We need a tracked robot that drives along the bottom of tanks, settling ponds and culverts and sends the sludge ashore, so that our customers stop sending people in. We build to order, one customer at a time, about 60 a year. Their crews must be able to wash it out and repair it with ordinary tools. It's a mid-priced machine: cost matters, but a breakdown under water costs them more.

It should clear a strip at least 600 mm wide per pass and move about 100 m³/h of thin sludge, or lift it 20 m at a lower flow. Gravel up to 20 mm should come through, and anything that would jam it must stay out. It works 30 m deep (IP68) and up to 50 m from shore, drives at up to 15 m/min and copes with 20 degree slopes. Whatever gathers the sludge may come up with 30 kg on it. The driver is ashore and has to see where it's going.

It plugs into the shore station customers already have: oil at 160 bar and 95 L/min, 48 V DC at 10 A, and 25 L/min of water at 60 bar, all in one 70 mm umbilical. That can pull 1,500 N from straight behind. The discharge hose has a 4 inch cam-and-groove coupling and drags with 500 N. The robot goes in on one crane hook through an opening 2.2 m by 1 m, so keep it under 500 kg, and it has to drive into culverts 0.9 m high.

The designer's answer:

## What depth, slope and hoses ask

- **Depth:** 30 m of water is 3 bar, or 0.3 N/mm², on anything dry.
- **Mass:** I aim for 400 kg, well under the 500 allowed. My tally of the pieces is nearer 450 kg, so I size for 450.
- **Climbing:** 450 × 9.81 × sin 20° = 1.5 kN, plus 0.5 kN from the discharge hose and 1.5 kN from the umbilical, makes 3.5 kN.
- **Hoisting:** full of water it weighs up to 670 kg; twice that is about 13.2 kN on one eye.

## Where the water may go, and where the pump sits

| Choice | Taken | Alternative | Why it loses |
|---|---|---|---|
| Hull | Floods through felt; a small dry box holds valves and electrics | Dry hull | A 6 mm lid over the 650 mm opening sees 0.29 × 0.3 × 650² / 6² ≈ 1,000 MPa. About 140 L of buoyancy would also lift the end that balances the head |
| Pump | On the head, behind the auger | Ashore | In practice suction cannot lift water even 10 m; the brief asks for 20 |
| Gathering | Scraper and two-handed auger | Bare suction mouth | A 100 mm mouth must cross a 600 mm strip six times |
| Hull position | Over the tracks | Between them | The track motors leave under 130 mm between their ends |

The cross members lie on the track beams, reach into the track loops and carry the hull on two bearers. The valve box is 520 × 230 mm inside, with about 112 mm from floor to lid. Its 10 mm aluminium lid sees 0.64 × 0.3 × 230² / 10² ≈ 100 MPa. The manifold hangs under the box floor, so every hose end is outside the dry room.

## Getting sludge in and stones out

A 760 mm scraper runs about 3 mm over the ground. It lifts the deposit through four floor mouths of 166 × 64 mm into 145 mm flights. The left flights are right-handed and the right ones left-handed, so both sweep to the middle. The throat between blade and floor is 23 mm. The pump's way through is sized for 38 mm, so a round stone that fits the throat can pass the pump; a long or flat piece may not, so three 10 mm bars part each mouth into gaps of (166 − 3 × 10) / 4 = 34 mm. Whether a long piece still slips through endways, and whether sludge clings to the bars, is to be tested. The front screen has 8 mm slots, with the flights 32 mm behind its face.

Twelve 1 mm jets soften the deposit: four on the head and four along each side of the hull. Those on the head point 54 degrees down, which keeps them 8 mm behind the screen's face; at 26 degrees they would stand 19 mm ahead of it and meet a wall first.

## What each drive needs and gets

Hose and valve losses leave an estimated 130 of the 160 bar.

| Drive | Needs | Gets |
|---|---|---|
| Tracks, 250 cm³ motors, direct | 3.5 kN | 2 × 400 N m / 0.126 m = 6.3 kN |
| Head lift, two 32/20 cylinders | About 530 N m | 880 N m rated |
| Auger, 50 cm³ motor, 2.5:1 gearbox | Depends on the deposit | 200 N m, or 2.8 kN at the flight's rim |
| Pump, 32 cm³ motor, direct | About 9 kW for 100 m³/h at 15 m and 45 % efficiency | 60 N m at 2,200 rpm = 13.8 kW |

The lift's need is an estimated 133 kg head about 0.3 m ahead of the pivot (390 N m), plus 30 kg at the auger, which is furthest ahead with the head fully up (294 N × 0.483 m = 142 N m). The cylinders' lever is 82 mm with the head down and 93 mm with it up. At the shorter one, 980 mm² × 13 N/mm² gives 1,040 N m before losses. A double counterbalance valve holds the head where it is set. A burst hose would still drop it, so two hardwood blocks, 200 mm high, come with the robot. They go under the hood's round back, which is about 245 mm up at full lift, before anyone works underneath.

The auger's peak is an estimated 250 N m, but a jam can bring the full 160 bar: 50 × 16 × 2.5 / (2 × 3.14) = 318 N m before losses. The gearbox takes 300, so the auger needs a relief valve, its setting to be worked out. Each sprocket hub runs in the motor's bearings inside and a 6205 outside, so pilot and bearing seat are bored in one set-up after welding.

The pump shaft has a paired set of 7205 angular contact bearings. A mechanical seal and a lip seal stand in a row with an oil chamber between them, so a leak can be drained before it reaches the bearings.

## Sixty a year: plate, bar and a few castings

This volume pays for foundry patterns, but not for casting dies.

| Pieces | Material | Process and what it asks |
|---|---|---|
| Track beams, hull, hood, lid | S235 | Laser, fold or roll, weld; 6 mm inside radius in 5 mm folded plate |
| Pivot lugs, arm plates, hoist web, valve box | S355 | Laser, weld; pivot holes reamed in line afterwards |
| Sprockets, scraper | 450 HB wear steel | Laser; the scraper folds round 24 mm and its edge is ground |
| Rollers, axles | C45 | Turned |
| Sprocket hubs, pins | 42CrMo4 | Turned |
| Pivot bushes | Phosphor bronze | Turned |
| Volute, pump cover, impeller | Cast iron | Sand cast with draft; seats machined |
| Manifold, outlet adaptor | 6061-T6 | Drilled and milled; turned |
| Spray pipes, sockets, pump shaft | Stainless 304 | Sawn; turned |
| Gaskets, filter mat, eye collar | NBR, felt | Cut flat |

Motors, gearbox, cylinders, valves, bearings, seals, rubber tracks, lamps and camera are bought with standard faces.

## Hoses across the moving head

Main lines are DN19 and the others DN8. The loops to the pump motor and to the cylinders' bases are high-flex hose. At full lift the base loops bend to about 54 mm by estimate, where 40 is allowed. The umbilical is clamped to a tail arm that swings 60 degrees each way, so its pull goes into the hull and not into the fittings. Cutting the 48 V lets every valve spring back to rest, which stops the drives.

## Building it and washing it out

1. Weld and bore the track frames; fit wheels, drives and tracks.
2. Bolt on the hull with eight M10 bolts; set in the valve box and connect its hoses.
3. Build the head with auger, gearbox and pump; pin its arms and the cylinders to the hull.
4. Add pipes and outer hoses, then close the lid.

Twelve screws open a 430 × 212 mm clean-out in the belly, which also gives a spanner access to the manifold's hose ends. Two plugged ports in the rear wall take a washing lance.

## Check against the brief

- **Opening 2.2 × 1 m:** met; 1.96 m with the tail straight, 0.90 m over the side nozzles. The umbilical must turn upward in the 0.24 m behind the tail, or with the tail swung aside; its bend radius is to be asked of the buyer.
- **Culvert 0.9 m:** met; about 0.81 m with the head fully up. The outlet points upward, so a 4 inch cam-and-groove elbow for the discharge hose comes with the robot.
- **Under 500 kg:** to be weighed.
- **One hook:** strength to be proof-loaded. Lifted out full of water, with the stern ballast below and 30 kg on the head, it weighs up to 500 + 140 + 30 = 670 kg, so the proof load is 13.2 kN and the eye sees 13,200 / (2 × 11 × 10) = 60 MPa. Balance is missed once the ballast is in: the eye must move aft over the ballasted robot's centre of mass, which has to be worked out with it. The hull also needs drain flaps, their size and seats to be worked out; the belly's felt, then no longer rinsed by the draining hull, needs the lance.
- **30 m, IP68:** to be pressure-tested.
- **15 m/min:** to be tested; it takes 19 rpm × 0.792 m, and each track valve's 5 L/min gives 20 rpm before the motor's leakage. Over 5 % of leakage would miss it, so the valves' flow must be set by the motors' data.
- **20 degree slope:** missed uphill on wet concrete. The motors suffice, but under water an estimated 90 L of displacement leaves 360 kg, or 3.5 kN: 1.2 kN down the slope and 3.3 kN on the tracks. (1.2 + 2) / 3.3 asks a grip of 0.97, and wet concrete gives about 0.5. The hoses need floats to cut their drag from 2 kN to 0.5 × 3.3 − 1.2 = 0.45 kN; whether floats can do that, and the grip, are to be tested. Missed facing downhill with the head raised and loaded: by estimate it tips onto its head from about 15 degrees under water. Stern ballast must prevent that up to 20 degrees, its mass to be worked out within the 500 kg.
- **600 mm strip:** met; the scraper is 760 mm wide and the flights reach over 656. The tracks run 5 mm wider each side than the scraper.
- **20 mm gravel:** to be tested. It fits under the floor's front edge, 21.6 mm over the ground, and through the 23 mm throat. Flights of 170 mm would run 12 mm over the floor, where a stone could wedge; at 145 mm they leave 12 + 12.5 = 24.5 mm, and 21 mm over the scraper's bolt heads. On their 60 mm tube they carry 1 − (145² − 60²) / (170² − 60²) = 31 % less per turn than the larger ones would, so their sweep is to be tested too.
- **100 m³/h:** to be tested; the 64 mm way to the outlet then runs at 8.6 m/s.
- **20 m lift:** to be tested; rim speed 22.8 m/s gives roughly 0.5 × 22.8² / 9.81 = 26 m at no flow. Turned down to 59 L/min, to let everything else run flat out, the pump would reach only 26 × (59 / 70)² = 18 m, so the controller gives it its 70 first and slows auger and tracks.
- **30 kg on the head:** met by the lift torque above.
- **Station and 50 m:** met for electricity; at most 8 A at 24 V are drawn, about 5 A from the station. Met for oil by sharing it out: everything flat out would take 70 + 26 + 10 = 106 L/min of the 95, and a pump turned down to 59 would give at most 100 × 59 / 70 = 84 m³/h. So the controller serves the pump first: its 70 leave 95 − 70 = 25 for auger and tracks, which take about 21 at work. The water pressure left at the jets is to be tested. The brief names no case drain line, data or video pairs in the umbilical; the robot needs them, so the buyer must be asked.
- **Hose pulls:** 1,500 N straight behind puts 1,500 / (2 × 311) = 2.4 MPa in the tail pin; 500 N on the outlet is 33 N m at its foot, or about 110 N m if the elbow for culverts carries the hose 150 mm higher. Both joints to be pull-tested. A hard sideways pull against a tail stop is the weak case: 1,500 N across the arm's end puts 1,500 × 350 / 45 = 11.7 kN on the 14 mm stop, whose size must be worked out before release.
- **Seeing:** one camera and four lamps; to be tested in murk. Missed when backing, as the camera looks only ahead: the stern needs one too.
- **Washing and repair:** washing is to be tried with a crew: clean-out and lance ports open the hull, and ten screws free the head's screen. Repair takes ordinary tools: the pump's shaft nut is a 36 mm hexagon, because a round one would need a pin socket.
- **Cost:** not costed.

Other trade-offs: the hull needs about four minutes to flood, during which the head stays down. Shut valves are the only brakes, so holding still on a slope is missed: creep must be measured, and the track motors need spring-applied brakes. Their room between the motors is to be checked, and so is a vent for their release oil, which the shut valves could trap. The track tensioner has no recoil spring, so a stone caught between track and wheel could break it: a spring must be fitted, its size and room to be worked out. The floor mouths let fingers reach the auger, even between their bars, so the oil must be off before anyone handles the head. A supply valve that locks shut and vents the robot's side to the return comes with the robot, to be fitted ashore between station and umbilical.

To the buyer: the model that follows doesn't yet have the hoses' floats, the stern ballast, the hoisting eye moved over the ballasted robot's centre of mass, the drain flaps, the track motors' brakes, the track springs, the auger's relief valve or the stern camera. All of them hold up its release, and so does the tail stops' size. Nor does it show the elbow, blocks and supply valve that come with the robot.

design.py (build123d, millimetres) builds the pieces and their assembly, and ends with product, the parts list, where each made piece names the folder of its shop programs. Its other words: bodies: what moves as one, the first standing still; joins: how the copies of a body hold; joints: a tree, each at 0 in the pose drawn; flexible: thin and springy; stops: copies that meet at the end of a range; loops: pins that close a linkage; couples: gears, screws, belts and cables; rolls: how it runs on the floor; cables: drawn only; order: each copy with the way it comes from, and how far; show: about six seconds of the product at work; along: threaded on before the wire is fixed; digs: goes into the ground; yearly: how many are made in a year; spec: the ratings, loads, sizes and flows of such a product; drives: what moves each axis; tools: tool points with their payload; unit: two parts of one bought reducer or screw. Part 1 of 5:

FILE: design.py
"""Tracked hydraulic dredging robot. X runs to the robot's left, Y aft, Z up."""

import math

from build123d import *


SIDES = (1, -1)  # left, right
PLATE, LUG, HEAVY = 5, 10, 12  # the steel plate that most pieces are cut from
BEND_R = 6  # inside radius of bends in 5 mm plate
SLIP = 0.3  # play of a piece that is welded into a cut hole
WELD_STOCK = 0.4  # left on each side of a bore that is finished after welding
CLEAR = {3: 3.4, 4: 4.5, 5: 5.5, 6: 6.6, 8: 9, 10: 11, 12: 13.5, 14: 15.5, 16: 17.5}  # clearance holes, ISO 273
KEYS = {22: (6, 6, 3.5, 2.8), 23: (8, 7, 4, 4.3), 25: (8, 7, 4, 3.3), 30: (8, 7, 4, 3.3), 32: (10, 8, 5, 3.3)}  # DIN 6885: width, height, depth in shaft and hub; 23 shares the keyway of 25
CLIPS = {20: (19, 4), 25: (23.9, 4.4)}  # DIN 471: groove diameter, height of the lugs
CLIP_T, CLIP_SLOT = 1.2, 1.3
IDLER_CLIP, DRIVE_CLIP = (44.5, 1.85, 1.75, 4.1, 5.9), (55, 2.15, 2, 4.7, 6.7)  # DIN 472 for 42 and 52: the groove's diameter and width, the ring's thickness, width and lugs
SEAT_PRESS, JOURNAL_PRESS, CUP_PRESS, SLEEVE_PRESS = 0.02, 0.01, 0.08, 0.04  # interference: bearing seats N7, journals k5, the rubber cups of seals, their sleeves
CAP_RING, COVER_RING, NECK_RING, MOTOR_RING = (49, 2), (199, 3), (82, 2), (104, 2)  # O-rings: bore, cord
FACE_GROOVE = (2.8, 1.55)  # for a 2 mm cord: width, depth

# Rubber tracks, 150 x 72 x 31
TRACK_X, TRACK_W, TRACK_PITCH, TRACK_LINKS, TEETH = 310, 150, 72, 31, 11
WHEEL_R, BAND, TREAD = 118, 16, 16
WHEEL_Z = WHEEL_R + BAND + TREAD
WHEEL_SPAN = (TRACK_LINKS - TEETH) * TRACK_PITCH / 2
SPROCKET_Y = 712
IDLER_Y = SPROCKET_Y - WHEEL_SPAN
GUIDE_H, GUIDE_X, TOOTH_WINDOW = 16, 15, (16, 46)  # guide lugs and windows for the teeth

# Track frames
BEAM_W, BEAM_LOW, BEAM_TOP, BEAM_FRONT, BEAM_REAR, BEAM_NOSE_R = 130, 70, 186, -55, 505, 18
BEAM_SECTION = [(BEAM_W / 2, BEAM_LOW), (BEAM_W / 2, BEAM_TOP), (-BEAM_W / 2, BEAM_TOP), (-BEAM_W / 2, BEAM_LOW)]
BEAM_IN = BEAM_W - 2 * PLATE
HATCH_Y, HATCH_Z, HATCH, HATCH_T, HATCH_SCREWS, HATCH_EYE = 368, 126, (185, 98), 4, ((-75, 0), (75, 0), (0, -39)), (0, -10)
HATCH_WINDOW, WINDOW_Z = (110, 68), 131  # a 24 mm spanner swings 35 degrees on the adjuster's nuts
ROLLER_YS, ROLLER_D, ROLLER_L, ROLLER_WAIST = (150, 295, 440), 90, 76, (54, 46)
ROLLER_Z = BAND + TREAD + ROLLER_D / 2
# Wheels and drive housings are filled solid with grease, so that the depth finds no air to squeeze; their cassette seals face the sludge
WHEEL_BEARING, BEARING_GAP, WHEEL_SEAL, SEAL_SUNK = (20, 42, 12), 30, (20, 42, 9), 0.5  # 6004-2RS in idlers and rollers
ROLLER_AXLE_L, AXLE_FLATS, IDLER_AXLE_L, IDLER_HUB_D = 118, 14, 80, 54
RAIL_W, RAIL_H, RAIL_L = 20, 15, 530  # carries the rollers and guides the idler's fork
RAIL_X, RAIL_Z, RAIL_Y = (BEAM_IN - RAIL_W) / 2, ROLLER_Z + AXLE_FLATS / 2, BEAM_FRONT + 15
FORK_L, FORK_LOW, FORK_HIGH = 128, RAIL_Z + RAIL_H - WHEEL_Z, BEAM_TOP - PLATE - 1 - WHEEL_Z
BULKHEAD_Y, ADJUSTER_L, IDLER_TRAVEL = 345, 280, 30  # M16 track adjuster; drawn back, it lets the track's lugs over the idler
MOTOR_X, DRIVE_PLATE_R = 245, 68
BEARING_PLATE_X, CAP_D, CAP_T, CAP_CIRCLE, HOUSING_L, HOUSING_NOSE = 345, 120, 4, 74, 26, 70
DRIVE_BEARING, DRIVE_SEAL = (25, 52, 15), (30, 52, 10)  # 6205-2RS and its seal, in one straight bore
HUB_X, HUB_D, HUB_FLANGE_D, HUB_CIRCLE, HUB_BORE_L, DRIVE_BEARING_X = 260, 48, 81, 64, 54, 360
HUB_RELIEF = (40, 6)  # the slotting tool runs out into it: diameter, width
CROSS, BEARER, CROSS_BOLT_XS, CROSS_BOLT_Y = (50, 38, 570), (80, 45, 450), (-190, -70, 70, 190), 22  # channels: web, flange, length
CROSS_YS = (60, BULKHEAD_Y + LUG)  # their backs; the flanges face each other, and the rear web stands over the beams' bulkheads
GUSSET, GUSSET_TOE = (130, 100), 10  # from under each cross member's web down the beam's inner web: reach, depth

# Orbital motors with an SAE A two-bolt flange. The ports of all motors are drawn with their reducers to the hose ends' threads
SAE_PILOT, SAE_BOLTS, SAE_FLANGE_T = 82.5, 106.4, 14
MOTOR_PORTS, MOTOR_PORT_Y = ((-18, 72), (18, 50)), 50
TRACK_MOTOR, AUGER_MOTOR = (180, 32, 62), (132, 25, 55)  # length, shaft diameter, shaft length

# Hull. It floods, so that its weight balances the head under water too and its flat plates bear no pressure.
# The water comes and goes through a filter mat in the belly, between the tracks, and the air through two sintered breathers and a felt collar round the hoisting eye; the lid's gasket and the hoses' grommets shut the other ways
HULL_LOW, HULL_TOP, HULL_HALF, HULL_FRONT, HULL_REAR, RAKE = BEAM_TOP + CROSS[0] + BEARER[0], 543, 392, -31, 825, 20
HULL_HALF_SECTION = [(343, HULL_LOW), (HULL_HALF, 365), (HULL_HALF, 513), (368, HULL_TOP)]
HULL_SECTION = [(-x, z) for x, z in reversed(HULL_HALF_SECTION)] + HULL_HALF_SECTION
FLOOR_Z = HULL_LOW + PLATE
FRAME_Y, FRAME_DEPTH, LIMBER, LIMBER_XS = 215, 32, (60, 24), (90, 260)  # ring frame that stiffens floor and sides, and the slots under it
BELLY_Y, BELLY_OPENING, BELLY_RIM, BELLY_T, MAT_T = 484, (430, 212), 18, 3, 3  # the clean-out, through which a spanner also reaches every hose end on the manifold
BELLY_SLOT, BELLY_GRID = (94, 8), (104, 16, 4, 13)  # pitches and counts of the cover's slots
BELLY_SCREWS = [((i / 4 - 0.5) * (BELLY_OPENING[0] + BELLY_RIM), (j / 2 - 0.5) * (BELLY_OPENING[1] + BELLY_RIM)) for i in range(5) for j in range(3) if i in (0, 4) or j != 1]
BELLY_Z = HULL_LOW - 0.8 * MAT_T - BELLY_T  # the screws squeeze the mat's rim
FLUSH_PORTS = [(s * LIMBER_XS[1], 345) for s in SIDES]  # in the rear wall, for a lance that washes the floor
VENTS = [(-190, 505), (-LIMBER_XS[1], 505)]  # the breathers, high in the rear wall
GROMMET_HOLE, GROMMET_D, GROMMET_LIP = 25, 30, 2  # the track motors' hoses rise through the floor; the hole passes a hose's nut
HOIST_AT, HOIST_R, HOIST_HOLE = (186, 576), 24, 26  # hoisting eye over the centre of mass, behind the front lamp rail
COLLAR_RIM = 12  # the felt round the eye, under the lid's slot, and the shoulder of the web that it lies on
DOUBLER, DOUBLER_AT = (83, 166, 4), (346.5, 438)  # under each pair of pivot lugs
LID_Y, LID, LID_T, GASKET_T, LID_PITCH, DECK_OPENING = 424, (732, 740), 6, 3, 87, 650
LID_TOP = HULL_TOP + 0.8 * GASKET_T + LID_T  # the screws squeeze the gasket
LID_SCREWS = [(i * LID_PITCH, j * LID_PITCH) for i in range(-4, 5) for j in range(-4, 5) if 4 in (abs(i), abs(j))]
LAMP_RAIL, LAMP_RAIL_WALL, LAMP_RAIL_L, LAMP_RAIL_YS, LAMP_X = 40, 5, 610, (138, 690), 250
LAMP, CAMERA = (132, 78, 28, 58, 92, 96), (76, 58, 46, 40, 69, 80)  # rim and can diameters, reach ahead and behind, axis height, foot diameter
LAMP_SCREW_X, CAMERA_SCREW_X, FOOT_T = 36, 30, 6
HANDSET_AT = (93, 442)

# Hose ends: thread M x 1.5, spanner size, hose diameter, ferrule length, elbow radius. The hoses are drawn smooth, without their spiral guards
SMALL, LARGE = (16, 22, 17, 26, 18), (26, 32, 29, 40, 32)
STUDS = {16: 12, 20: 14, 26: 16}  # DIN 3852: the stud's length for each thread
STUD_L, NUT_TOP, BOSS_OUT, BOSS_IN, BOSS_WALL = STUDS[SMALL[0]], 24, 14, 20, 4
LIFT_PORTS = [(s * x, z) for s in SIDES for x, z in ((242, 420), (258, 488))]  # in the front wall: x, height
AUGER_PORTS, PUMP_PORTS, DRAIN_PORT = [(166, 478), (155, 420)], [(-175, 492), (-120, 440)], (-190, 435)
FRONT_SOCKETS = [(292, 512), (-292, 512), (-205, 385), (-150, 375)]
SUPPLY_PORTS, REAR_DRAIN_PORT, REAR_SOCKETS = [(0, 462), (0, 510)], (-54, 492), [(250, 506), (56, 492)]  # the thick hoses leave over the tail's pivot
CABLE_D, SOCKET_THREAD, SOCKET_HEX, SOCKET_TOP, SOCKET_TAIL, PLUG_L = 8, 14, 5, 16, 14, 36  # the leads' plugs and sockets

# The valve box, the only dry room, bears 3 bar. The manifold hangs under its floor, so that every hose end lies outside it
BOX_Y, BOX_Z, BOX, BOX_FLOOR_T, BOX_END_T, BOX_LID_T = 470, 405, (520, 230, 100), 8, 8, 10  # inside sizes; z is the floor's underside
BOX_FLOOR, BOX_TOP, SQUEEZED = BOX_Z + BOX_FLOOR_T, BOX_Z + BOX_FLOOR_T + BOX[2] + LUG, 0.8 * GASKET_T
BOX_RIM, BOX_PITCH = (576, 288), (93, 90)
BOX_SCREWS = [(i * BOX_PITCH[0], (j - 1.5) * BOX_PITCH[1]) for i in range(-3, 4) for j in range(4) if abs(i) == 3 or j in (0, 3)]
BOX_POSTS, POST_D, POST_THREAD_L = [(i * 304, j * 90) for i in SIDES for j in SIDES], 25, 20
BOX_PORT_YS, BOX_PORT_Z = (-66, -33, 0, 33), 75  # M16 x 1.5 in both ends
MANIFOLD, MANIFOLD_PAD = (322, 126, 92), (290, 90, 14)  # the valves stand on the pad, which rises through the floor
MANIFOLD_TOP = BOX_Z - SQUEEZED + MANIFOLD_PAD[2]
MANIFOLD_SCREWS = [*[(i * x, j * 54) for i in SIDES for j in SIDES for x in (30, 90, 153)], *[(i * 153, 0) for i in SIDES]]
STATIONS = {"right track": (-120, 1), "pump": (-60, -1), "auger": (0, -1), "left track": (60, 1), "lift": (120, -1)}  # x, side of the ports
VALVE_SCREWS = [(15.5, -21.5), (16.25, 19), (-16.25, 19), (-15.5, -21.5)]  # ISO 4401-03
VALVE_P, VALVE_T, VALVE_AB, VALVE_H, DROP_D, SANDWICH_H = 10.4, -10.4, 8.75, 42, 7.5, 40  # ISO 4401-03; A lies ahead, toward the screws that are 31 apart
WORK_D, WORK_SPOT = 6, (6.5, 2.5)  # the leaning ways to A and B start on spot faces (diameter, depth), whose mouths lie within the 7.5 of ISO 4401-03
PUMP_VALVE_SCREWS = [(i * 23, j * 27) for i in SIDES for j in SIDES]  # ISO 4401-05
PUMP_VALVE_P, PUMP_VALVE_A, PUMP_VALVE_H, PUMP_DROP_D = (-16.7, 0), (-1.6, -10.3), 78, 11  # ISO 4401-05
GALLERY_DEPTH, GALLERY_Y, GALLERY_D, GALLERY_PLUG = 73, 19, 18, 20
PORT_DEPTH, PORT_X, PUMP_PORT_X = 40, 22, -10  # the working ports lie in one row, A left of its valve and B right, each open to a spanner from below
BOARD_X, BOARD, BOARD_T, BOARD_PAD_T, STANDOFF = -208, (160, 100), 2, 8, 10
BOARD_HOLES = [(i * (BOARD[0] / 2 - 5), j * (BOARD[1] / 2 - 5)) for i in SIDES for j in SIDES]
BOARD_SUPPORTS, PROBE_AT = [(0, -33), (8, 14)], (-97, 0)  # beside the headers; the probe's place on the board's pad
# Keyed headers, each kind of lead with a plug of its own: places on the board
PROBE_HEADER, *VALVE_HEADERS = [(12.7 * k - 57.15, -43) for k in range(10)]
*LAMP_HEADERS, CAMERA_HEADER = [(y, 24) for y in (-16.5, *BOX_PORT_YS)]
SHORE_HEADER, SUPPLY_HEADER, HEADER_H = (16, 24), (52, 42), 7
CONVERTER_AT, CONVERTER, CONVERTER_SCREWS, CONVERTER_FOOT = (210, -45), (74, 74, 32), 64, 4  # cooled through the box's floor

# Tail arm that carries the umbilical. Its pivot lies 72 mm behind the thick hoses' ferrules, so that they bend to no less than 120 mm from stop to stop
TAIL_Y, TAIL_Z, TAIL, TAIL_WALL, TAIL_NOSE, TAIL_SWING, TAIL_LIMIT = 980, 360, (70, 50, 350), 4, 25, 20, 60
TAIL_BOSS, HOOP_T, HOOP_W, HOOP_AT = (34, 56), 3, 30, 300
HOOP_SECTION = [(TAIL[0] / 2 + HOOP_T, 0), (TAIL[0] / 2 + HOOP_T, 100), (-TAIL[0] / 2 - HOOP_T, 100), (-TAIL[0] / 2 - HOOP_T, 0)]
UMBILICAL_D, SLEEVE_AT, BAND_ATS = 70, 260, (272, 334)  # the sleeve round the shore lines, where it begins, and the two bands that grip it
STOP_D, STOP_ALONG, STOP_L = 14, 45, 80
TAIL_STOP = Vector(TAIL[0] / 2 + STOP_D / 2, STOP_ALONG).rotate(Axis.Z, -TAIL_LIMIT)

# Head lift; points are (y, z)
PIVOT, BARREL_PIN, ROD_PIN, LIFT_RANGE = (-90, 385), (-84, 478), (-520, 319), (-5, 25)
CYLINDER_X, LUG_GAP, ARM_GAP, PIN_D, PIN_PLAY, BUSH_D, BUSH_FLANGE, EYE_R = 357, 34, 58, 20, 0.1, 25, (34, 1.2), 26
PIN_FLOAT, STROKE = 0.8, (-40, 8)  # end float under a pin's circlip; the cylinders' stroke, whose ends stop the head
CYLINDER_L = math.dist(BARREL_PIN, ROD_PIN)
BARREL_D, BORE_D, ROD_D, BARREL_L, ROD_SLEEVE, CYLINDER_PORTS, CYLINDER_PORT_Z = 42, 32, 20, 303, (34, 335), (46, 272), 38
ARM_WAIST, ARM_SLOT, ARM_HEEL = (-290, 341), ((-352, 285), (-422, 270), 15), 13  # heel: degrees up the hood's back

# Head
HEAD_HALF, AUGER_Y, AUGER_Z, END_T, END_HOLE = 400, -514, 150, 6, (-94, -17)
HOOD_AT, HOOD_R, TROUGH_SLOPE, TROUGH_L = (10, 14), 114, 12, 148.5  # the round back lies above the auger's axis; the floor runs down from it, 24 mm clear of the flights, so that gravel can't wedge
HOOD_TOP = HOOD_AT[1] + HOOD_R
MOUTH, MOUTH_FROM, MOUTH_PITCH, MOUTHS = (166, 64), 14, 190, 4  # the openings in the floor, behind the screen's foot
MOUTH_BAR, MOUTH_GAPS = 10, 4  # width of the bars that part each opening, and the number of gaps between them
SCRAPER_L, SCRAPER_T, SCRAPER_LEG, SCRAPER_BEND, SCRAPER_BEND_R = 760, 6, 56, 23, 24  # its blade lifts the deposit from under the screen through these into the flights
SCRAPER_KNEE, SCRAPER_BOLT_AT, SCRAPER_BEVEL, SCRAPER_LAND = 72, 112, 30, 1.5  # knee and bolts from the floor's front edge
HOOD_HALF = HEAD_HALF - END_T
SCREEN_T, SCREEN_BEND_R = 3, 4
SCREEN_SECTION = [(-52, HOOD_TOP), (-116, 5), (-116, -HOOD_TOP)]  # about the auger's axis
SLOT, SLOT_PITCH, SLOT_COLUMNS, SLOT_ROWS = (29, 8), 18, 41, ((38, 73, 108), (34, 69, 104))
SCREEN_SCREW_DOWN, TAB_X, SPARE_HOLES = 13, 90, ((0, 382, 110), (1, 72, 126))  # holes without screws: facet, x, way down
SCREEN_LUG, SCREEN_LUG_T, SCRAPER_BOLT_XS = (24, 20), 8, (-300, -100, 100, 300)
CROSS_BEAM_FRONT, CROSS_BEAM_REAR, CROSS_BEAM_TOP = -538, -440, 319
PEDESTAL, CAMERA_PLATE, CAMERA_AT = (150, 116), (105, 122), (-232, -472)
GEAR_OFFSET, GEAR_RATIO, GEAR_CASE, GEAR_SHAFT_D, NECK_FLANGE = 40, 2.5, (124, 70), 30, (130, 64)
GEAR_TOP, PEDESTAL_BOSS = CROSS_BEAM_TOP - AUGER_Z - HEAVY, (132, 92)  # the boss under the pedestal
DRIVE_FLANGE_X, AUGER_FLANGE_X, AUGER_FLANGE_D, AUGER_FLANGE_T, AUGER_CIRCLE = 37, 72, 104, 8, 84
AUGER_SPIGOT, AUGER_SLIDE = (44, 3), 3.5  # centres each auger half on its drive flange; the halves slide apart to let it in
AUGER_D, AUGER_TUBE, AUGER_PITCH, FLIGHTS, FLIGHT_T, FLIGHT_X = 145, (60, 5, 252), 120, 4, 4.3, 88  # four half turns a side, 32 mm behind the screen's face (ISO 13857)
UCF_BOLTS, UCF_SHAFT, UCF_T = 102, 40, 16  # UCF208 bearings inside the end plates
DUCT_W, DUCT_ANGLES = 110, (-55, 27)  # suction port in the hood

# Slurry pump; heights are above its seat
PUMP_AT, PUMP_TURN, TOP_TURN = (-15, -235, 240), -45, -15
DUCT_SECTION = [(-443, 62), (PUMP_AT[1] + 62, 100), (PUMP_AT[1] + 62, PUMP_AT[2] - LUG)]
INLET_D, SEAT_SCREWS = 100, [(i * 76, j * 38) for i in SIDES for j in SIDES]
VOLUTE_R, VOLUTE_MID, VOLUTE_TOP, VOLUTE_WALL, VOLUTE_MOUTH, OUTLET_AT, OUTLET_TOP = 160, 50, 108, 8, 204, (201, 99), 98
COVER_R, COVER_CIRCLE, COVER_T, COVER_LOW, NECK_D, NECK_TOP, NECK_CIRCLE, DRAFT = 118, 246, 12, 90, 96, 208, 70, 2
WEAR_Z, IMPELLER_D, VANES, SHROUD, IMPELLER_HUB, IMPELLER_BORE = 15, 200, 3, (74, 84), (44, 56, 90), 22
PUMP_BEARING, PUMP_BEARING_ZS, SHAFT_TOP = (25, 52, 15), (130, 145), 199  # a matched pair, back to back, in oil of their own
# Two seals in a row: what weeps through the mechanical one sinks to the drain of a chamber with 85 mL of oil and a cushion of air; a lip seal parts that from the bearings
SEAL_SEAT, LIP_SEAL, LIP_SEAL_Z = (40, 108, 116), (32, 45, 7), 120.5  # the seat: diameter, from, to
SEAL_PLATE, SEAL_SPIGOT, SEAL_BOSS, SEAL_RING, SEAL_CIRCLE = (166, 102), (130, 113), (52, 118), (136, 2), 153  # the chamber's floor: diameter and height of each step
CHAMBER, CHAMBER_PAD, CHAMBER_TURN, CHAMBER_PLUG_ZS = (33, 62, 130), (38, 136), 105, (117.5, 125.5)  # radii and roof; its plugs' pad: width, top; drain and level
SHAFT_COLLAR, SHAFT_NUT, SHAFT_END_D, SLEEVE_FLOAT, SLEEVE_SPIGOT = (LIP_SEAL[0], 10.5), (36, 10.5), 23, 0.2, (48, 12)  # diameter (the nut's across flats), length; the nut preloads the pair
COUPLING_D, COUPLING_Z, COUPLING_L, PUMP_KEYS = 40, 172, 60.5, {22: (73.5, 28), 23: (185.5, 25)}  # keys: middle, length
TOP_FLANGE, TOP_FLANGE_T, ISO_PILOT, ISO_RECESS, ISO_CIRCLE = 115, 34, (100, 9), 10, 125  # ISO 3019-2 flange 100 B4
OIL_PLUG_Z, NECK_RIB = 184, (30, 52)  # the plug sets the oil's level over both bearings; its rib: width, reach
MOTOR_KNEE, MOTOR_BEND, MOTOR_LEAN, MOTOR_HEAD = 75, 40, 135, 112  # bent-axis motor
ADAPTOR_D, ADAPTOR_H, ADAPTOR_SPIGOT, ADAPTOR_BORE = 119.5, 65, (76, 5), 68  # 4 inch cam-and-groove male, EN 14420-7
ADAPTOR_CIRCLE, ADAPTOR_FOOT, ADAPTOR_WELL = 87, 8, 11
CAM_GROOVE = (25, 11, 6.5)  # from the mouth, radius, depth

# Water jets
PIPE_D, PIPE_WALL, SIDE_PIPE_L, SIDE_PIPE_Y, BAR_L = 20, 3, 790, 434, 744
SIDE_JETS, BAR_JETS, SIDE_JET_DIP, BAR_JET_DIP = (-297, -99, 99, 297), (-255, -65, 65, 255), 64, 54  # the bar's nozzles stay behind the screen's face and beside its screws
SOCKET_D, SOCKET_L, SOCKET_NOSE, NOZZLE_THREAD = 18, 24, 10, 12
CLAMP, CLAMP_SCREWS, CLAMP_PAD_T, CLAMP_CAP_T = (50, 30, 36), 33, 8, 3  # DIN 3015-1, group 3
SIDE_CLAMP_YS, BAR_CLAMP_X, BAR_Z = (76, 792), 302, 305


# ---------------------------------------------------------------- sketches and places that many pieces share

UP = (Align.CENTER, Align.CENTER, Align.MIN)
DOWN = (Align.CENTER, Align.CENTER, Align.MAX)


def at(point, z=(0, 0, 1), x=None):
    """A place, by its origin and the ways that its z and x point."""
    return Plane(origin=point, z_dir=z, x_dir=x).location


def polar(r, angle):
    return r * math.cos(math.radians(angle)), r * math.sin(math.radians(angle))


def circle_of(d, count, start=0):
    return [polar(d / 2, start + 360 * k / count) for k in range(count)]


def half_section(*points):
    """Half of a round piece, from (radius, z) corners."""
    with BuildSketch(Plane.XZ) as half:
        Polygon(*points, align=None)
    return half.sketch


def stepped(start, *steps, ends=(0.5, 0.5)):
    """Half of a shaft that begins at z = start, from (diameter, z where it ends). Its ends are chamfered; a negative chamfer flares a bore."""
    points, z = [], start
    for d, end in steps:
        points += [(d / 2, z), (d / 2, end)]
        z = end
    (r0, _), (r1, _), (c0, c1) = points[0], points[-1], ends
    first = [(r0 - c0, start), (r0, start + abs(c0))] if c0 else points[:1]
    last = [(r1, z - abs(c1)), (r1 - c1, z)] if c1 else points[-1:]
    return half_section((0, start), *first, *points[1:-1], *last, (0, z))


def inside(points, t):
    """The line that runs t to the left of the given one."""
    corners = [Vector(*p) for p in points]
    normals = [(b - a).normalized().rotate(Axis.Z, 90) for a, b in zip(corners, corners[1:])]
    pairs = zip(normals[:1] + normals, normals + normals[-1:])
    return [tuple(p + (m + n) * (t / (1 + m.dot(n))))[:2] for p, (m, n) in zip(corners, pairs)]


def bent_section(plane, points, t, r):
    """Sheet t thick, folded with inside radius r; points are the corners of its outer face, anticlockwise."""
    inner = inside(points, t)
    with BuildSketch(plane) as section:
        with BuildLine():
            FilletPolyline(*points, radius=r + t)
            FilletPolyline(*inner, radius=r)
            Line(points[0], inner[0])
            Line(points[-1], inner[-1])
        make_face()
    return section.sketch


def legs(points, t, r):
    """The flat stretches of such a section's outer face, each as (start, end)."""
    corners = [Vector(*p) for p in points]
    ways = [(b - a).normalized() for a, b in zip(corners, corners[1:])]
    backs = [0, *((r + t) * math.tan(math.radians(u.get_angle(v)) / 2) for u, v in zip(ways, ways[1:])), 0]
    return [(a + way * p, b - way * q) for a, b, way, p, q in zip(corners, corners[1:], ways, backs, backs[1:])]


def hub_keyway(d, z):
    """Section of the keyway in a bore d, toward +x."""
    width, _, _, depth = KEYS[d]
    with BuildSketch(Plane.XY.offset(z)) as way:
        Rectangle(d / 2 + depth, width, align=(Align.MIN, Align.CENTER))
    return way.sketch


def key_outline(d, z, length):
    """A key's outline on the floor of its keyway, on the +x side of a shaft d."""
    width, _, depth, _ = KEYS[d]
    with BuildSketch(Plane(origin=(d / 2 - depth, 0, z), z_dir=(1, 0, 0), x_dir=(0, 0, 1))) as outline:
        SlotOverall(length, width)
    return outline.sketch


def hexagon(across, z=0):
    with BuildSketch(Plane.XY.offset(z)) as outline:
        RegularPolygon(across / 2, 6, major_radius=False)
    return outline.sketch


def face_groove(ring, z):
    """Section of the groove for an O-ring in a flat face."""
    with BuildSketch(Plane.XY.offset(z)) as groove:
        Circle((sum(ring) + FACE_GROOVE[0]) / 2)
        Circle((sum(ring) - FACE_GROOVE[0]) / 2, mode=Mode.SUBTRACT)
    return groove.sketch


def raked_y(z):
    """The inner face of the hull's front wall."""
    return HULL_FRONT + (z - HULL_LOW) * math.tan(math.radians(RAKE))


def up_the_wall(z):
    return (z - HULL_LOW) / math.cos(math.radians(RAKE))


def round_hood(angle, r=HOOD_R):
    """A point of the hood's round back, about the auger's axis; the angle rises from aft."""
    y, z = polar(r, angle)
    return HOOD_AT[0] + y, HOOD_AT[1] + z


def on_hood(angle, r=HOOD_R):
    y, z = round_hood(angle, r)
    return AUGER_Y + y, AUGER_Z + z


def on_trough(y, r=HOOD_R):
    """The point of the hood's sloping floor at y, about the auger's axis."""
    heel = round_hood(TROUGH_SLOPE - 90, r)
    return y, heel[1] - (heel[0] - y) * math.tan(math.radians(TROUGH_SLOPE))


def about(origin, *points):
    return [(p[0] - origin[0], p[1] - origin[1]) for p in points]


def screen_facet(k):
    """The outer face of the screen's upper (0) or lower (1) facet: x across, y up from its upper edge, z outward."""
    a, b = (Vector(0, *p) for p in SCREEN_SECTION[k:k + 2])
    return Plane(origin=a, x_dir=(1, 0, 0), z_dir=Vector(1, 0, 0).cross(a - b))


SCREEN_INSIDE = inside(SCREEN_SECTION, SCREEN_T)
HOOD_LIP = SCREEN_INSIDE[0][0] + 0.5  # the upper front edge
TROUGH = Pos(0, *round_hood(TROUGH_SLOPE - 90)) * Rot(TROUGH_SLOPE, 0, 0) * Pos(0, -TROUGH_L, 0)  # the floor's underside, from its front edge
LUG_X = HOOD_HALF - SCREEN_LUG[0] / 2
SCREEN_SCREWS = [  # facet, x, way down the facet
    *[(0, s * x, SCREEN_SCREW_DOWN) for x in (TAB_X, LUG_X) for s in SIDES],
    *[(1, s * LUG_X, 42) for s in SIDES],
    *[(1, s * x, SCREEN_SECTION[1][1] - on_trough(SCREEN_INSIDE[2][0] + SCREEN_LUG_T, HOOD_R - PLATE)[1] - SCREEN_LUG[1] / 2) for x in (LUG_X, 207) for s in SIDES],
]
SCRAPER_BOLTS = [(x, SCRAPER_BOLT_AT) for x in SCRAPER_BOLT_XS]
SCRAPER_SECTION = [(-SCRAPER_LEG, 0), (0, 0), polar(SCRAPER_LEG, SCRAPER_BEND)]
WALL_TOP = HULL_TOP - PLATE * math.sin(math.radians(RAKE))
DECK_HALF, DECK_FRONT = inside(HULL_SECTION, PLATE)[-1][0], raked_y(WALL_TOP)
ARM_XS = (CYLINDER_X - ARM_GAP / 2 - LUG, CYLINDER_X + ARM_GAP / 2)  # inner faces
LUG_XS = (CYLINDER_X - LUG_GAP / 2 - LUG, CYLINDER_X + LUG_GAP / 2)
CROSS_BEAM_FOOT = on_hood(math.degrees(math.acos((CROSS_BEAM_REAR - AUGER_Y - HOOD_AT[0]) / HOOD_R)))[1]
SEAT_ANGLE = math.degrees(math.asin((PUMP_AT[2] - LUG - AUGER_Z - HOOD_AT[1]) / HOOD_R))
MOTOR_Z = NECK_TOP + TOP_FLANGE_T
WEAR_SCREWS = [tuple(Vector(*p).rotate(Axis.Z, -PUMP_TURN))[:2] for p in SEAT_SCREWS]
COVER_SCREWS = circle_of(COVER_CIRCLE, 6, 30 - PUMP_TURN)
NECK_SCREWS = circle_of(NECK_CIRCLE, 4, 45 + TOP_TURN - PUMP_TURN)
MOTOR_HEAD_PLACE = Pos(0, 0, MOTOR_KNEE) * Rot(0, 0, MOTOR_LEAN) * Rot(0, MOTOR_BEND, 0)
PUMP_MOTOR_PORTS = [MOTOR_HEAD_PLACE * Pos(0, y, MOTOR_HEAD) for y in (24, -24)]
PUMP_MOTOR_DRAIN = MOTOR_HEAD_PLACE * at((0, 50, 22), (0, 1, 0), (1, 0, 0))
TRACK_MOTOR_PLACES = [at((s * MOTOR_X, SPROCKET_Y, WHEEL_Z), (-s, 0, 0), (0, s, 0)) for s in SIDES]  # ports upward
ORBITAL_PORTS = [at((x, -MOTOR_PORT_Y, z), (0, -1, 0), (1, 0, 0)) for x, z in MOTOR_PORTS]
TRACK_MOTOR_PORTS = [place * port for place in TRACK_MOTOR_PLACES for port in ORBITAL_PORTS]
RISERS = [tuple(port.position)[:2] for port in TRACK_MOTOR_PORTS]


# ---------------------------------------------------------------- undercarriage


def make_left_track_beam():
    with BuildPart() as beam:
        extrude(bent_section(Plane.XZ.offset(-BEAM_REAR), BEAM_SECTION, PLATE, BEND_R), amount=BEAM_REAR - BEAM_FRONT, dir=(0, -1, 0))
        fillet(beam.edges().filter_by(Axis.X).group_by(Axis.Y)[0].group_by(Axis.Z)[0], BEAM_NOSE_R)
        with BuildSketch(Plane.XY.offset(BEAM_TOP)):  # the idler rises through the top
            with Locations((0, IDLER_Y + IDLER_TRAVEL / 2)):
                SlotOverall(2 * WHEEL_R + IDLER_TRAVEL, HEAVY + 8, rotation=90)
        extrude(amount=-PLATE, mode=Mode.SUBTRACT)
        with BuildSketch(Plane.YZ.offset(BEAM_W / 2)):
            with Locations((HATCH_Y, WINDOW_Z)):
                RectangleRounded(*HATCH_WINDOW, 8)
            with Locations((HATCH_Y, HATCH_Z)), Locations(*HATCH_SCREWS):
                Circle(2.5)
        extrude(amount=-PLATE, mode=Mode.SUBTRACT)
    return beam.part


def make_right_track_beam():
    return mirror(make_left_track_beam(), Plane.YZ)


def make_hatch():
    with BuildPart() as hatch:
        with BuildSketch():
            RectangleRounded(*HATCH, 3)
            with Locations(*HATCH_SCREWS, HATCH_EYE):
                Circle(CLEAR[5] / 2, mode=Mode.SUBTRACT)
        extrude(amount=HATCH_T)
    return hatch.part


def make_beam_rail():
    with BuildPart() as rail:
        Box(RAIL_W, RAIL_L, RAIL_H, align=(Align.CENTER, Align.MIN, Align.MIN))
        with Locations([(0, y - RAIL_Y) for y in ROLLER_YS]):
            Cylinder(4, RAIL_H, align=UP, mode=Mode.SUBTRACT)
    return rail.part


def make_beam_bulkhead():
    top = BEAM_TOP - PLATE - WHEEL_Z
    with BuildPart() as bulkhead:
        with BuildSketch() as outline:
            with Locations((0, (top + FORK_LOW) / 2)):
                Rectangle(BEAM_IN, top - FORK_LOW)
            chamfer(outline.vertices().group_by(Axis.Y)[-1], BEND_R + 1)
            Circle(CLEAR[16] / 2, mode=Mode.SUBTRACT)
        extrude(amount=LUG)
    return bulkhead.part


def make_beam_end_plate():
    with BuildPart() as plate:
        with BuildSketch():
            RectangleRounded(BEAM_W + 12, BEAM_TOP - BEAM_LOW + 16, 5)
        extrude(amount=LUG)
    return plate.part


def drive_plate_outline():
    """Reaches from the beam's end plate round the sprocket's axis."""
    root = BEAM_REAR + LUG - SPROCKET_Y
    with BuildSketch() as outline:
        with BuildLine():
            Polyline((0, DRIVE_PLATE_R), (-70, DRIVE_PLATE_R), (root, BEAM_TOP - WHEEL_Z), (root, -DRIVE_PLATE_R), (0, -DRIVE_PLATE_R))
            ThreePointArc((0, -DRIVE_PLATE_R), (DRIVE_PLATE_R, 0), (0, DRIVE_PLATE_R))
        make_face()
    return outline.sketch


def make_motor_plate():
    with BuildPart() as plate:
        extrude(drive_plate_outline(), amount=HEAVY, dir=(0, 0, 1))
        Hole(SAE_PILOT / 2)  # SAE A flange
        with GridLocations(SAE_BOLTS, 0, 2, 1):
            Hole(6)
    return plate.part


def make_bearing_plate():
    with BuildPart() as plate:
        extrude(drive_plate_outline(), amount=LUG, dir=(0, 0, 1))
        Hole((HOUSING_NOSE + SLIP) / 2)
    return plate.part


DRIVE_SEAT = DRIVE_BEARING_X - BEARING_PLATE_X - LUG


def make_bearing_housing(stock=0):
    with BuildPart() as housing:
        revolve(stepped(-LUG, (HOUSING_NOSE, 0), (CAP_D, HOUSING_L), ends=(1, 1)))
        seat = DRIVE_BEARING[1] - SEAT_PRESS - 2 * stock
        revolve(stepped(-LUG, (seat, DRIVE_SEAT - DRIVE_CLIP[1]), (DRIVE_CLIP[0], DRIVE_SEAT), (seat, HOUSING_L), ends=(-0.8 - stock,) * 2), mode=Mode.SUBTRACT)
        with Locations([(*p, HOUSING_L) for p in circle_of(CAP_CIRCLE, 4, 45)]):
            Hole(3, 16)
    return housing.part


CAP_GROOVE = (-4.2, 3)  # from, width


def make_bearing_cap():
    spigot = BEARING_PLATE_X + LUG + HOUSING_L - DRIVE_BEARING_X - DRIVE_BEARING[2] - 0.2
    fit = DRIVE_BEARING[1] - 0.1
    with BuildPart() as cap:
        revolve(stepped(-spigot, (fit, CAP_GROOVE[0]), (CAP_RING[0], sum(CAP_GROOVE)), (fit, 0), (CAP_D, CAP_T + 1), ends=(0.5, 1)))
        revolve(stepped(-spigot, (44, 0), ends=(-0.5, 0)), mode=Mode.SUBTRACT)
        with Locations([(*p, CAP_T + 1) for p in circle_of(CAP_CIRCLE, 4, 45)]):
            CounterSinkHole(CLEAR[6] / 2, 6.75, counter_sink_angle=90)
    return cap.part


def make_sprocket():
    flank = [polar(WHEEL_R, -8), polar(WHEEL_R + BAND - 1, -3.5), polar(WHEEL_R + BAND - 1, 3.5), polar(WHEEL_R, 8)]
    with BuildPart() as sprocket:
        with BuildSketch():
            Circle(WHEEL_R)
            with PolarLocations(0, TEETH):
                Polygon((0, 0), *flank, align=None)
            with PolarLocations(78, 6, 30):  # mud falls through
                Circle(23, mode=Mode.SUBTRACT)
            Circle(HUB_D / 2, mode=Mode.SUBTRACT)
            with PolarLocations(HUB_CIRCLE / 2, 6):
                Circle(4, mode=Mode.SUBTRACT)
        extrude(amount=HEAVY)
    return sprocket.part


def make_sprocket_hub():
    face, seat = TRACK_X - HEAVY / 2 - HUB_X, DRIVE_BEARING_X - HUB_X
    groove, bore = seat + DRIVE_BEARING[2], TRACK_MOTOR[1]
    with BuildPart() as hub:
        revolve(stepped(0, (HUB_D, face - 12), (HUB_FLANGE_D, face), (HUB_D - 0.2, face + 18), (DRIVE_SEAL[0], seat), (DRIVE_BEARING[0] + JOURNAL_PRESS, groove),
                        (CLIPS[25][0], groove + CLIP_SLOT), (DRIVE_BEARING[0], groove + 4)))
        revolve(stepped(0, (bore, HUB_BORE_L - HUB_RELIEF[1]), (HUB_RELIEF[0], HUB_BORE_L), ends=(-0.8, 0)), mode=Mode.SUBTRACT)
        extrude(hub_keyway(bore, 0), amount=HUB_BORE_L - HUB_RELIEF[1], mode=Mode.SUBTRACT)
        with PolarLocations(HUB_CIRCLE / 2, 6):
            Hole(CLEAR[8] / 2)
    return hub.part


def wheel_bore():
    """Seats for two bearings, back to back."""
    seat = WHEEL_BEARING[1] - SEAT_PRESS
    return stepped(-ROLLER_L / 2, (seat, -BEARING_GAP / 2), (35, BEARING_GAP / 2), (seat, ROLLER_L / 2), ends=(-0.8, -0.8))


def wheel_axle(length):
    d, groove = WHEEL_BEARING[0], BEARING_GAP / 2 + WHEEL_BEARING[2]
    return stepped(-length / 2, (d, -groove - CLIP_SLOT), (CLIPS[d][0], -groove), (d + JOURNAL_PRESS, -BEARING_GAP / 2), (25, BEARING_GAP / 2),
                   (d + JOURNAL_PRESS, groove), (CLIPS[d][0], groove + CLIP_SLOT), (d, length / 2))


def make_roller():
    waist_d, waist_l = ROLLER_WAIST
    with BuildPart() as roller:
        revolve(stepped(-ROLLER_L / 2, (ROLLER_D, -waist_l / 2), (waist_d, waist_l / 2), (ROLLER_D, ROLLER_L / 2), ends=(2, 2)))
        revolve(wheel_bore(), mode=Mode.SUBTRACT)
    return roller.part


def make_roller_axle():
    with BuildPart() as axle:
        revolve(wheel_axle(ROLLER_AXLE_L))
        with Locations([(i * (AXLE_FLATS / 2 + 5), 0, j * RAIL_X) for i in SIDES for j in SIDES]):
            Box(10, 30, RAIL_W + 1, mode=Mode.SUBTRACT)
        with Locations([at((0, 0, j * RAIL_X), (1, 0, 0)) for j in SIDES]):
            Hole(CLEAR[8] / 2)
    return axle.part


def make_idler_hub(stock=0):
    """One straight bore for both bearings, which stop on circlips."""
    seat, (groove, width, *_), stop = WHEEL_BEARING[1] - SEAT_PRESS - 2 * stock, IDLER_CLIP, BEARING_GAP / 2
    with BuildPart() as hub:
        revolve(stepped(-ROLLER_L / 2, (IDLER_HUB_D, ROLLER_L / 2), ends=(1, 1)))
        revolve(stepped(-ROLLER_L / 2, (seat, -stop), (groove, width - stop), (seat, stop - width), (groove, stop), (seat, ROLLER_L / 2), ends=(-0.8 - stock,) * 2), mode=Mode.SUBTRACT)
    return hub.part


def make_idler_disc():
    with BuildPart() as disc:
        with BuildSketch():
            Circle(WHEEL_R)
            Circle((IDLER_HUB_D + SLIP) / 2, mode=Mode.SUBTRACT)
            with PolarLocations(74, 6):
                Circle(23, mode=Mode.SUBTRACT)
        extrude(amount=HEAVY)
    return disc.part


def make_idler_axle():
    with BuildPart() as axle:
        revolve(wheel_axle(IDLER_AXLE_L))
        with Locations([at((0, 0, s * IDLER_AXLE_L / 2), (0, 0, s)) for s in SIDES]):
            Hole(5, 22)
    return axle.part


def make_fork_bar():
    with BuildPart() as bar:
        with BuildSketch() as outline:
            Polygon((-25, FORK_LOW), (FORK_L, FORK_LOW), (FORK_L, FORK_HIGH), (-25, FORK_HIGH), align=None)
            fillet(outline.vertices().group_by(Axis.X)[0], 12)
            Circle(CLEAR[10] / 2, mode=Mode.SUBTRACT)
        extrude(amount=HEAVY)
    return bar.part


def make_fork_yoke():
    with BuildPart() as yoke:
        with BuildSketch() as outline:
            with Locations((0, 2)):
                Rectangle(BEAM_IN - 2, 2 * FORK_HIGH - 6)
            chamfer(outline.vertices(), BEND_R)
            Circle(8, mode=Mode.SUBTRACT)
        extrude(amount=HEAVY)
    return yoke.part


def channel(size):
    """Lies along x with its web at y = 0 and its flanges aft."""
    web, flange, length = size
    with BuildPart() as bar:
        with BuildSketch(Plane.YZ):
            Rectangle(flange, web, align=(Align.MIN, Align.CENTER))
            with Locations((PLATE, 0)):
                Rectangle(flange, web - 2 * PLATE, align=(Align.MIN, Align.CENTER), mode=Mode.SUBTRACT)
        extrude(amount=length / 2, both=True)
        with Locations([(x, CROSS_BOLT_Y) for x in CROSS_BOLT_XS]):
            Cylinder(CLEAR[10] / 2, web, align=UP, mode=Mode.SUBTRACT)
    return bar.part


def make_cross_member():
    return channel(CROSS)


def make_hull_bearer():
    return channel(BEARER)


def make_cross_gusset():
    """Drawn about the corner between cross member and beam, where it follows the beam's bend."""
    (reach, depth), r = GUSSET, BEND_R + PLATE
    nib = r - polar(r, 30)[0], polar(r, 30)[1] - r
    with BuildPart() as gusset:
        with BuildSketch():
            with BuildLine():
                Polyline(nib, (nib[0], 0), (-reach, 0), (-reach, -GUSSET_TOE), (-GUSSET_TOE, -depth), (0, -depth), (0, -r))
                RadiusArc((0, -r), nib, r)
            make_face()
        extrude(amount=LUG, dir=(0, 0, 1))
    return gusset.part


def along_track(links):
    """A place on the track, so many links on from the top of the sprocket: y runs along it, z outward from the wheels' rim."""
    run, wrap = links * TRACK_PITCH, TEETH * TRACK_PITCH / 2
    back = min(max(run - wrap, 0), WHEEL_SPAN)
    ahead = max(run - 2 * wrap - WHEEL_SPAN, 0)
    return Pos(0, ahead - back, 0) * Rot(-180 * (run - back - ahead) / wrap, 0, 0) * Pos(0, 0, WHEEL_R)


def make_track():
    with BuildPart() as link:
        with BuildSketch(Plane.XY.offset(BAND - 4)):  # chevron tread
            Polygon((10, -27), (TRACK_W / 2, -13), (TRACK_W / 2, 27), (10, 13), align=None)
        with BuildSketch(Plane.XY.offset(BAND + TREAD)):
            Polygon((13, -18), (TRACK_W / 2 - 4, -5), (TRACK_W / 2 - 4, 18), (13, 5), align=None)
        loft()
        with BuildSketch(Plane.XY.offset(2)):  # guide lug of the steel core
            with Locations((GUIDE_X, 0)):
                Rectangle(12, 26)
        extrude(amount=GUIDE_H + 2, dir=(0, 0, -1), taper=8)
        mirror(about=Plane.YZ)
    with BuildPart() as track:
        with BuildSketch(Plane.YZ):
            with Locations((-WHEEL_SPAN / 2, 0)):
                SlotCenterToCenter(WHEEL_SPAN, 2 * (WHEEL_R + BAND))
                SlotCenterToCenter(WHEEL_SPAN, 2 * WHEEL_R, mode=Mode.SUBTRACT)
        extrude(amount=TRACK_W / 2, both=True)
        with Locations([along_track(k) for k in range(TRACK_LINKS)]):
            Box(*TOOTH_WINDOW, 2 * BAND + 8, mode=Mode.SUBTRACT)
        with Locations([along_track(k + 0.5) for k in range(TRACK_LINKS)]):
            add(link.part)
    return track.part


# ---------------------------------------------------------------- hull


def make_hull_tub():
    flats = legs(HULL_SECTION, PLATE, BEND_R)
    inner = legs(inside(HULL_SECTION, PLATE), 0, BEND_R)
    folds = [(flats[k][1], flats[k + 1][0], inner[k][1], inner[k + 1][0]) for k in range(len(flats) - 1)]
    fronts = [raked_y(HULL_TOP), *(raked_y(max(p.Y for p in fold)) for fold in folds), raked_y(HULL_TOP)]
    with BuildPart() as tub:
        for k, (a, b) in enumerate(flats):
            way, width = (b - a).normalized(), (b - a).length
            face = Plane(origin=(a.X, 0, a.Y), x_dir=(way.X, 0, way.Y), z_dir=(-way.Y, 0, way.X))
            with BuildSketch(face):
                Polygon((0, fronts[k]), (width, fronts[k + 1]), (width, HULL_REAR), (0, HULL_REAR), align=None)
            extrude(amount=PLATE)
            if k < len(folds):
                with BuildSketch(Plane(face.from_local_coords((width, fronts[k + 1], 0)), x_dir=face.y_dir, z_dir=face.x_dir)):
                    Rectangle(HULL_REAR - fronts[k + 1], PLATE, align=Align.MIN)
                revolve(axis=Axis(face.from_local_coords((width, 0, PLATE + BEND_R)), (0, -1, 0)), revolution_arc=way.get_angle(flats[k + 1][1] - flats[k + 1][0]))
        with BuildSketch(Plane.XY.offset(FLOOR_Z)):
            with Locations((0, BELLY_Y)):
                RectangleRounded(*BELLY_OPENING, 12)
                with Locations(BELLY_SCREWS):
                    Circle(3)
            with Locations(RISERS):
                Circle(GROMMET_HOLE / 2)
        extrude(amount=-PLATE, mode=Mode.SUBTRACT)
    return tub.part


def belly_outline():
    with BuildSketch() as outline:
        RectangleRounded(*(size + 2 * BELLY_RIM for size in BELLY_OPENING), BELLY_RIM / 2)
        with Locations(BELLY_SCREWS):
            Circle(CLEAR[6] / 2, mode=Mode.SUBTRACT)
    return outline.sketch


def make_belly_cover():
    with BuildPart() as cover:
        with BuildSketch():
            add(belly_outline())
            with GridLocations(*BELLY_GRID):
                SlotOverall(*BELLY_SLOT, mode=Mode.SUBTRACT)
        extrude(amount=BELLY_T)
    return cover.part


def make_filter_mat():
    """Polyester needle felt that holds back what is over 25 microns; the hull rinses it from behind each time it drains."""
    with BuildPart() as mat:
        extrude(belly_outline(), amount=MAT_T)
    return mat.part


def boss_hole(size):
    return size[0] + 2 * BOSS_WALL + SLIP


def hull_wall(outline, small, large, sockets):
    with BuildPart() as wall:
        with BuildSketch() as plate:
            Polygon(*outline, align=None)
            fillet(plate.vertices().sort_by(Axis.Y)[:-2], BEND_R + PLATE)
            for d, places in ((boss_hole(SMALL), small), (boss_hole(LARGE), large), (16, sockets)):
                with Locations(places):
                    Circle(d / 2, mode=Mode.SUBTRACT)
        extrude(amount=PLATE)
    return wall.part


def make_front_wall():
    lists = (HULL_SECTION, [*LIFT_PORTS, *AUGER_PORTS, DRAIN_PORT], PUMP_PORTS, FRONT_SOCKETS)
    return hull_wall(*([(x, up_the_wall(min(z, WALL_TOP))) for x, z in points] for points in lists))


def make_rear_wall():
    return hull_wall(*(about((0, HULL_LOW), *points) for points in (HULL_SECTION, [REAR_DRAIN_PORT], SUPPLY_PORTS + FLUSH_PORTS + VENTS, REAR_SOCKETS)))

def make_hull_frame():
    outer, under = about((0, HULL_LOW), *inside(HULL_SECTION, PLATE)), HULL_TOP - LUG - HULL_LOW
    side, shoulder, beam = outer[-2][0], outer[-2][1], DECK_OPENING / 2 - 2
    half = [*outer[4:7], (DECK_HALF, under), (beam, under), (beam, under + LUG)]
    with BuildPart() as frame:
        with BuildSketch() as ring:
            Polygon(*[(-x, z) for x, z in reversed(half)], *half, align=None)
            fillet(ring.vertices().filter_by_position(Axis.Y, 0, shoulder + 1), BEND_R + 4)
            with Locations((0, PLATE + FRAME_DEPTH)):
                RectangleRounded(2 * (side - FRAME_DEPTH), under - PLATE - 2 * FRAME_DEPTH + LUG, 45, align=(Align.CENTER, Align.MIN), mode=Mode.SUBTRACT)
            with Locations([(s * x, PLATE) for s in SIDES for x in LIMBER_XS]):
                SlotOverall(*LIMBER, mode=Mode.SUBTRACT)
        extrude(amount=PLATE)
    return frame.part


def make_hoist_web():
    """Stands fore and aft between front wall, floor and frame; its eye rises through the lid."""
    (y, z), under, rear, border = HOIST_AT, HULL_TOP - LUG, FRAME_Y - PLATE, 34
    shoulder = y - HOIST_R - COLLAR_RIM
    with BuildPart() as web:
        with BuildSketch():
            Polygon((raked_y(FLOOR_Z), FLOOR_Z), (rear, FLOOR_Z), (rear, z), (y - HOIST_R, z), (y - HOIST_R, HULL_TOP), (shoulder, HULL_TOP), (shoulder - LUG, under), (raked_y(under), under), align=None)
            with BuildSketch(mode=Mode.SUBTRACT) as window:
                low, high = FLOOR_Z + border, under - border
                Polygon((raked_y(low) + border, low), (rear - border, low), (rear - border, high), (raked_y(high) + border, high), align=None)
                fillet(window.vertices(), 30)
            with Locations(HOIST_AT):
                Circle(HOIST_R)
                Circle(HOIST_HOLE / 2, mode=Mode.SUBTRACT)
            with Locations((LID_Y + min(LID_SCREWS)[1], under)):  # room for a lid screw and its tap
                Circle(10, mode=Mode.SUBTRACT)
        extrude(amount=LUG)
    return web.part


def make_eye_collar():
    """Water-repellent polypropylene needle felt, 25 microns: it keeps sludge out of the lid's slot and lets the last air out.
    The lid pinches its ends on hoist web and frame; its sides are free, and give way inward if the belly's mat is choked."""
    with BuildPart() as collar:
        with BuildSketch():
            RectangleRounded(LUG + 2 * COLLAR_RIM, 2 * (HOIST_R + COLLAR_RIM), 4)
            Rectangle(LUG, 2 * HOIST_R, mode=Mode.SUBTRACT)
        extrude(amount=MAT_T)
    return collar.part


def make_lug_doubler():
    with BuildPart() as doubler:
        with BuildSketch():
            RectangleRounded(*DOUBLER[:2], 6)
        extrude(amount=DOUBLER[2])
    return doubler.part


def make_deck():
    with BuildPart() as deck:
        with BuildSketch():
            with Locations((0, (DECK_FRONT + HULL_REAR) / 2 - LID_Y)):
                Rectangle(2 * DECK_HALF, HULL_REAR - DECK_FRONT)
            RectangleRounded(DECK_OPENING, DECK_OPENING, 20, mode=Mode.SUBTRACT)
            with Locations(LID_SCREWS):
                Circle(4, mode=Mode.SUBTRACT)
        extrude(amount=LUG)
    return deck.part


def lid_outline(proud=0):
    with BuildSketch() as outline:
        RectangleRounded(LID[0] + 2 * proud, LID[1] + 2 * proud, 8 + proud)
        with Locations(LID_SCREWS):
            Circle(CLEAR[8] / 2, mode=Mode.SUBTRACT)
    return outline.sketch


def make_lid():
    with BuildPart() as lid:
        with BuildSketch():
            add(lid_outline())
            with Locations((0, HOIST_AT[0] - LID_Y)):
                Rectangle(LUG + 4, 2 * HOIST_R + 4, mode=Mode.SUBTRACT)
        extrude(amount=LID_T)
    return lid.part


def make_lid_gasket():
    with BuildPart() as gasket:
        with BuildSketch():
            add(lid_outline(proud=3))
            RectangleRounded(DECK_OPENING + 4, DECK_OPENING + 4, 20, mode=Mode.SUBTRACT)
        extrude(amount=GASKET_T)
    return gasket.part


LAMP_SCREW_XS = [s * LAMP_X + t * LAMP_SCREW_X for s in SIDES for t in SIDES]


def box_section(plane, w, h, wall):
    with BuildSketch(plane) as section:
        RectangleRounded(w, h, wall + 1)
        RectangleRounded(w - 2 * wall, h - 2 * wall, 1, mode=Mode.SUBTRACT)
    return section.sketch


def make_lamp_rail():
    with BuildPart() as rail:
        extrude(box_section(Plane.YZ, LAMP_RAIL, LAMP_RAIL, LAMP_RAIL_WALL), amount=LAMP_RAIL_L / 2, both=True)
        with Locations([(x, 0, LAMP_RAIL / 2) for x in LAMP_SCREW_XS]):
            Hole(2.5, LAMP_RAIL_WALL)
    return rail.part


def make_lifting_eye():
    with BuildPart() as eye:
        with BuildSketch():
            Rectangle(46, 24, align=(Align.CENTER, Align.MIN))
            with Locations((0, 24)):
                Circle(23)
                Circle(13, mode=Mode.SUBTRACT)
        extrude(amount=LUG)
    return eye.part


def make_pivot_lug():
    """Drawn about the arms' pivot."""
    (py, pz), low, high = about(PIVOT, BARREL_PIN)[0], *about(PIVOT, *[(raked_y(z) - (PLATE + DOUBLER[2]) / math.cos(math.radians(RAKE)), z) for z in (367, 515)])
    with BuildPart() as lug:
        with BuildSketch():
            with BuildLine():
                Polyline((0, -EYE_R), low, high, (py, pz + EYE_R))
                ThreePointArc((py, pz + EYE_R), (py - EYE_R, pz), (py - EYE_R * 0.8, pz - EYE_R * 0.6))
                ThreePointArc((py - EYE_R * 0.8, pz - EYE_R * 0.6), (-8, pz / 2), (-EYE_R * 0.8, EYE_R * 0.6))
                ThreePointArc((-EYE_R * 0.8, EYE_R * 0.6), (-EYE_R, 0), (0, -EYE_R))
            make_face()
            Circle(BUSH_D / 2, mode=Mode.SUBTRACT)
            with Locations((py, pz)):
                Circle(PIN_D / 2, mode=Mode.SUBTRACT)
        extrude(amount=LUG, dir=(0, 0, 1))
    return lug.part


def make_pivot_bush():
    with BuildPart() as bush:
        revolve(stepped(-LUG, (BUSH_D + 0.06, 0), BUSH_FLANGE, ends=(0.5, 0)))
        revolve(stepped(-LUG, (PIN_D, BUSH_FLANGE[1]), ends=(-0.4, -0.4)), mode=Mode.SUBTRACT)
    return bush.part


def pivot_pin(grip):
    with BuildPart() as pin:
        revolve(stepped(-grip - 5, (PIN_D - PIN_PLAY, -grip - PIN_FLOAT - CLIP_SLOT), (CLIPS[PIN_D][0], -grip - PIN_FLOAT), (PIN_D - PIN_PLAY, 0), (25, 3), ends=(1, 0.5)))
    return pin.part


def make_arm_pin():
    return pivot_pin(ARM_GAP + 2 * LUG)


def make_cylinder_pin():
    return pivot_pin(LUG_GAP + 2 * LUG)


def port_boss(size):
    d = size[0] + 2 * BOSS_WALL
    with BuildPart() as boss:
        revolve(stepped(-BOSS_IN, (d, 0), (d + 4, BOSS_OUT)))
        Hole(size[0] / 2)
    return boss.part


def make_small_port_boss():
    return port_boss(SMALL)


def make_large_port_boss():
    return port_boss(LARGE)


def make_box_post():
    with BuildPart() as post:
        Cylinder(POST_D / 2, BOX_Z - FLOOR_Z, align=DOWN)
        Hole(4, POST_THREAD_L)
    return post.part


def round_the_pad(hole):
    """What the manifold's pad and screws pass through."""
    with BuildSketch() as openings:
        RectangleRounded(MANIFOLD_PAD[0] + 1, MANIFOLD_PAD[1] + 1, 6.5)
        with Locations(MANIFOLD_SCREWS):
            Circle(hole / 2)
    return openings.sketch


def make_box_floor():
    with BuildPart() as floor:
        with BuildSketch():
            RectangleRounded(BOX[0] + 2 * BOX_END_T + 12, BOX[1] + 2 * PLATE + 12, 6)
            with Locations([(0, y) for x, y in BOX_POSTS if x > 0]):  # ears
                SlotCenterToCenter(2 * BOX_POSTS[0][0], POST_D + 3)
            with Locations(BOX_POSTS):
                Circle(CLEAR[8] / 2, mode=Mode.SUBTRACT)
            add(round_the_pad(CLEAR[6]), mode=Mode.SUBTRACT)
        extrude(amount=BOX_FLOOR_T)
    return floor.part


def make_box_side():
    return plain_plate(BOX[0] + 2 * BOX_END_T, BOX[2], PLATE)


def make_box_end():
    with BuildPart() as end:
        with BuildSketch():
            Rectangle(*BOX[1:], align=(Align.CENTER, Align.MIN))
            with Locations([(y, BOX_PORT_Z) for y in BOX_PORT_YS]):
                Circle(8, mode=Mode.SUBTRACT)
        extrude(amount=BOX_END_T)
    return end.part


def box_rim(hole, t, opening=True):
    with BuildPart() as rim:
        with BuildSketch():
            RectangleRounded(*BOX_RIM, 9)
            if opening:
                RectangleRounded(*BOX[:2], 5, mode=Mode.SUBTRACT)
            with Locations(BOX_SCREWS):
                Circle(hole / 2, mode=Mode.SUBTRACT)
        extrude(amount=t)
    return rim.part


def make_box_flange():
    return box_rim(6, LUG)


def make_box_gasket():
    return box_rim(CLEAR[6], GASKET_T)


def make_box_lid():
    return box_rim(CLEAR[6], BOX_LID_T, opening=False)


def make_manifold_gasket():
    with BuildPart() as gasket:
        with BuildSketch():
            Rectangle(*MANIFOLD[:2])
            add(round_the_pad(CLEAR[6]), mode=Mode.SUBTRACT)
        extrude(amount=GASKET_T)
    return gasket.part


def make_converter_pad():
    with BuildPart() as pad:
        with BuildSketch():
            RectangleRounded(CONVERTER[0] + 10, CONVERTER[1] + 10, 6)
            with GridLocations(CONVERTER_SCREWS, 0, 2, 1):
                Circle(2.5, mode=Mode.SUBTRACT)
        extrude(amount=LUG)
    return pad.part
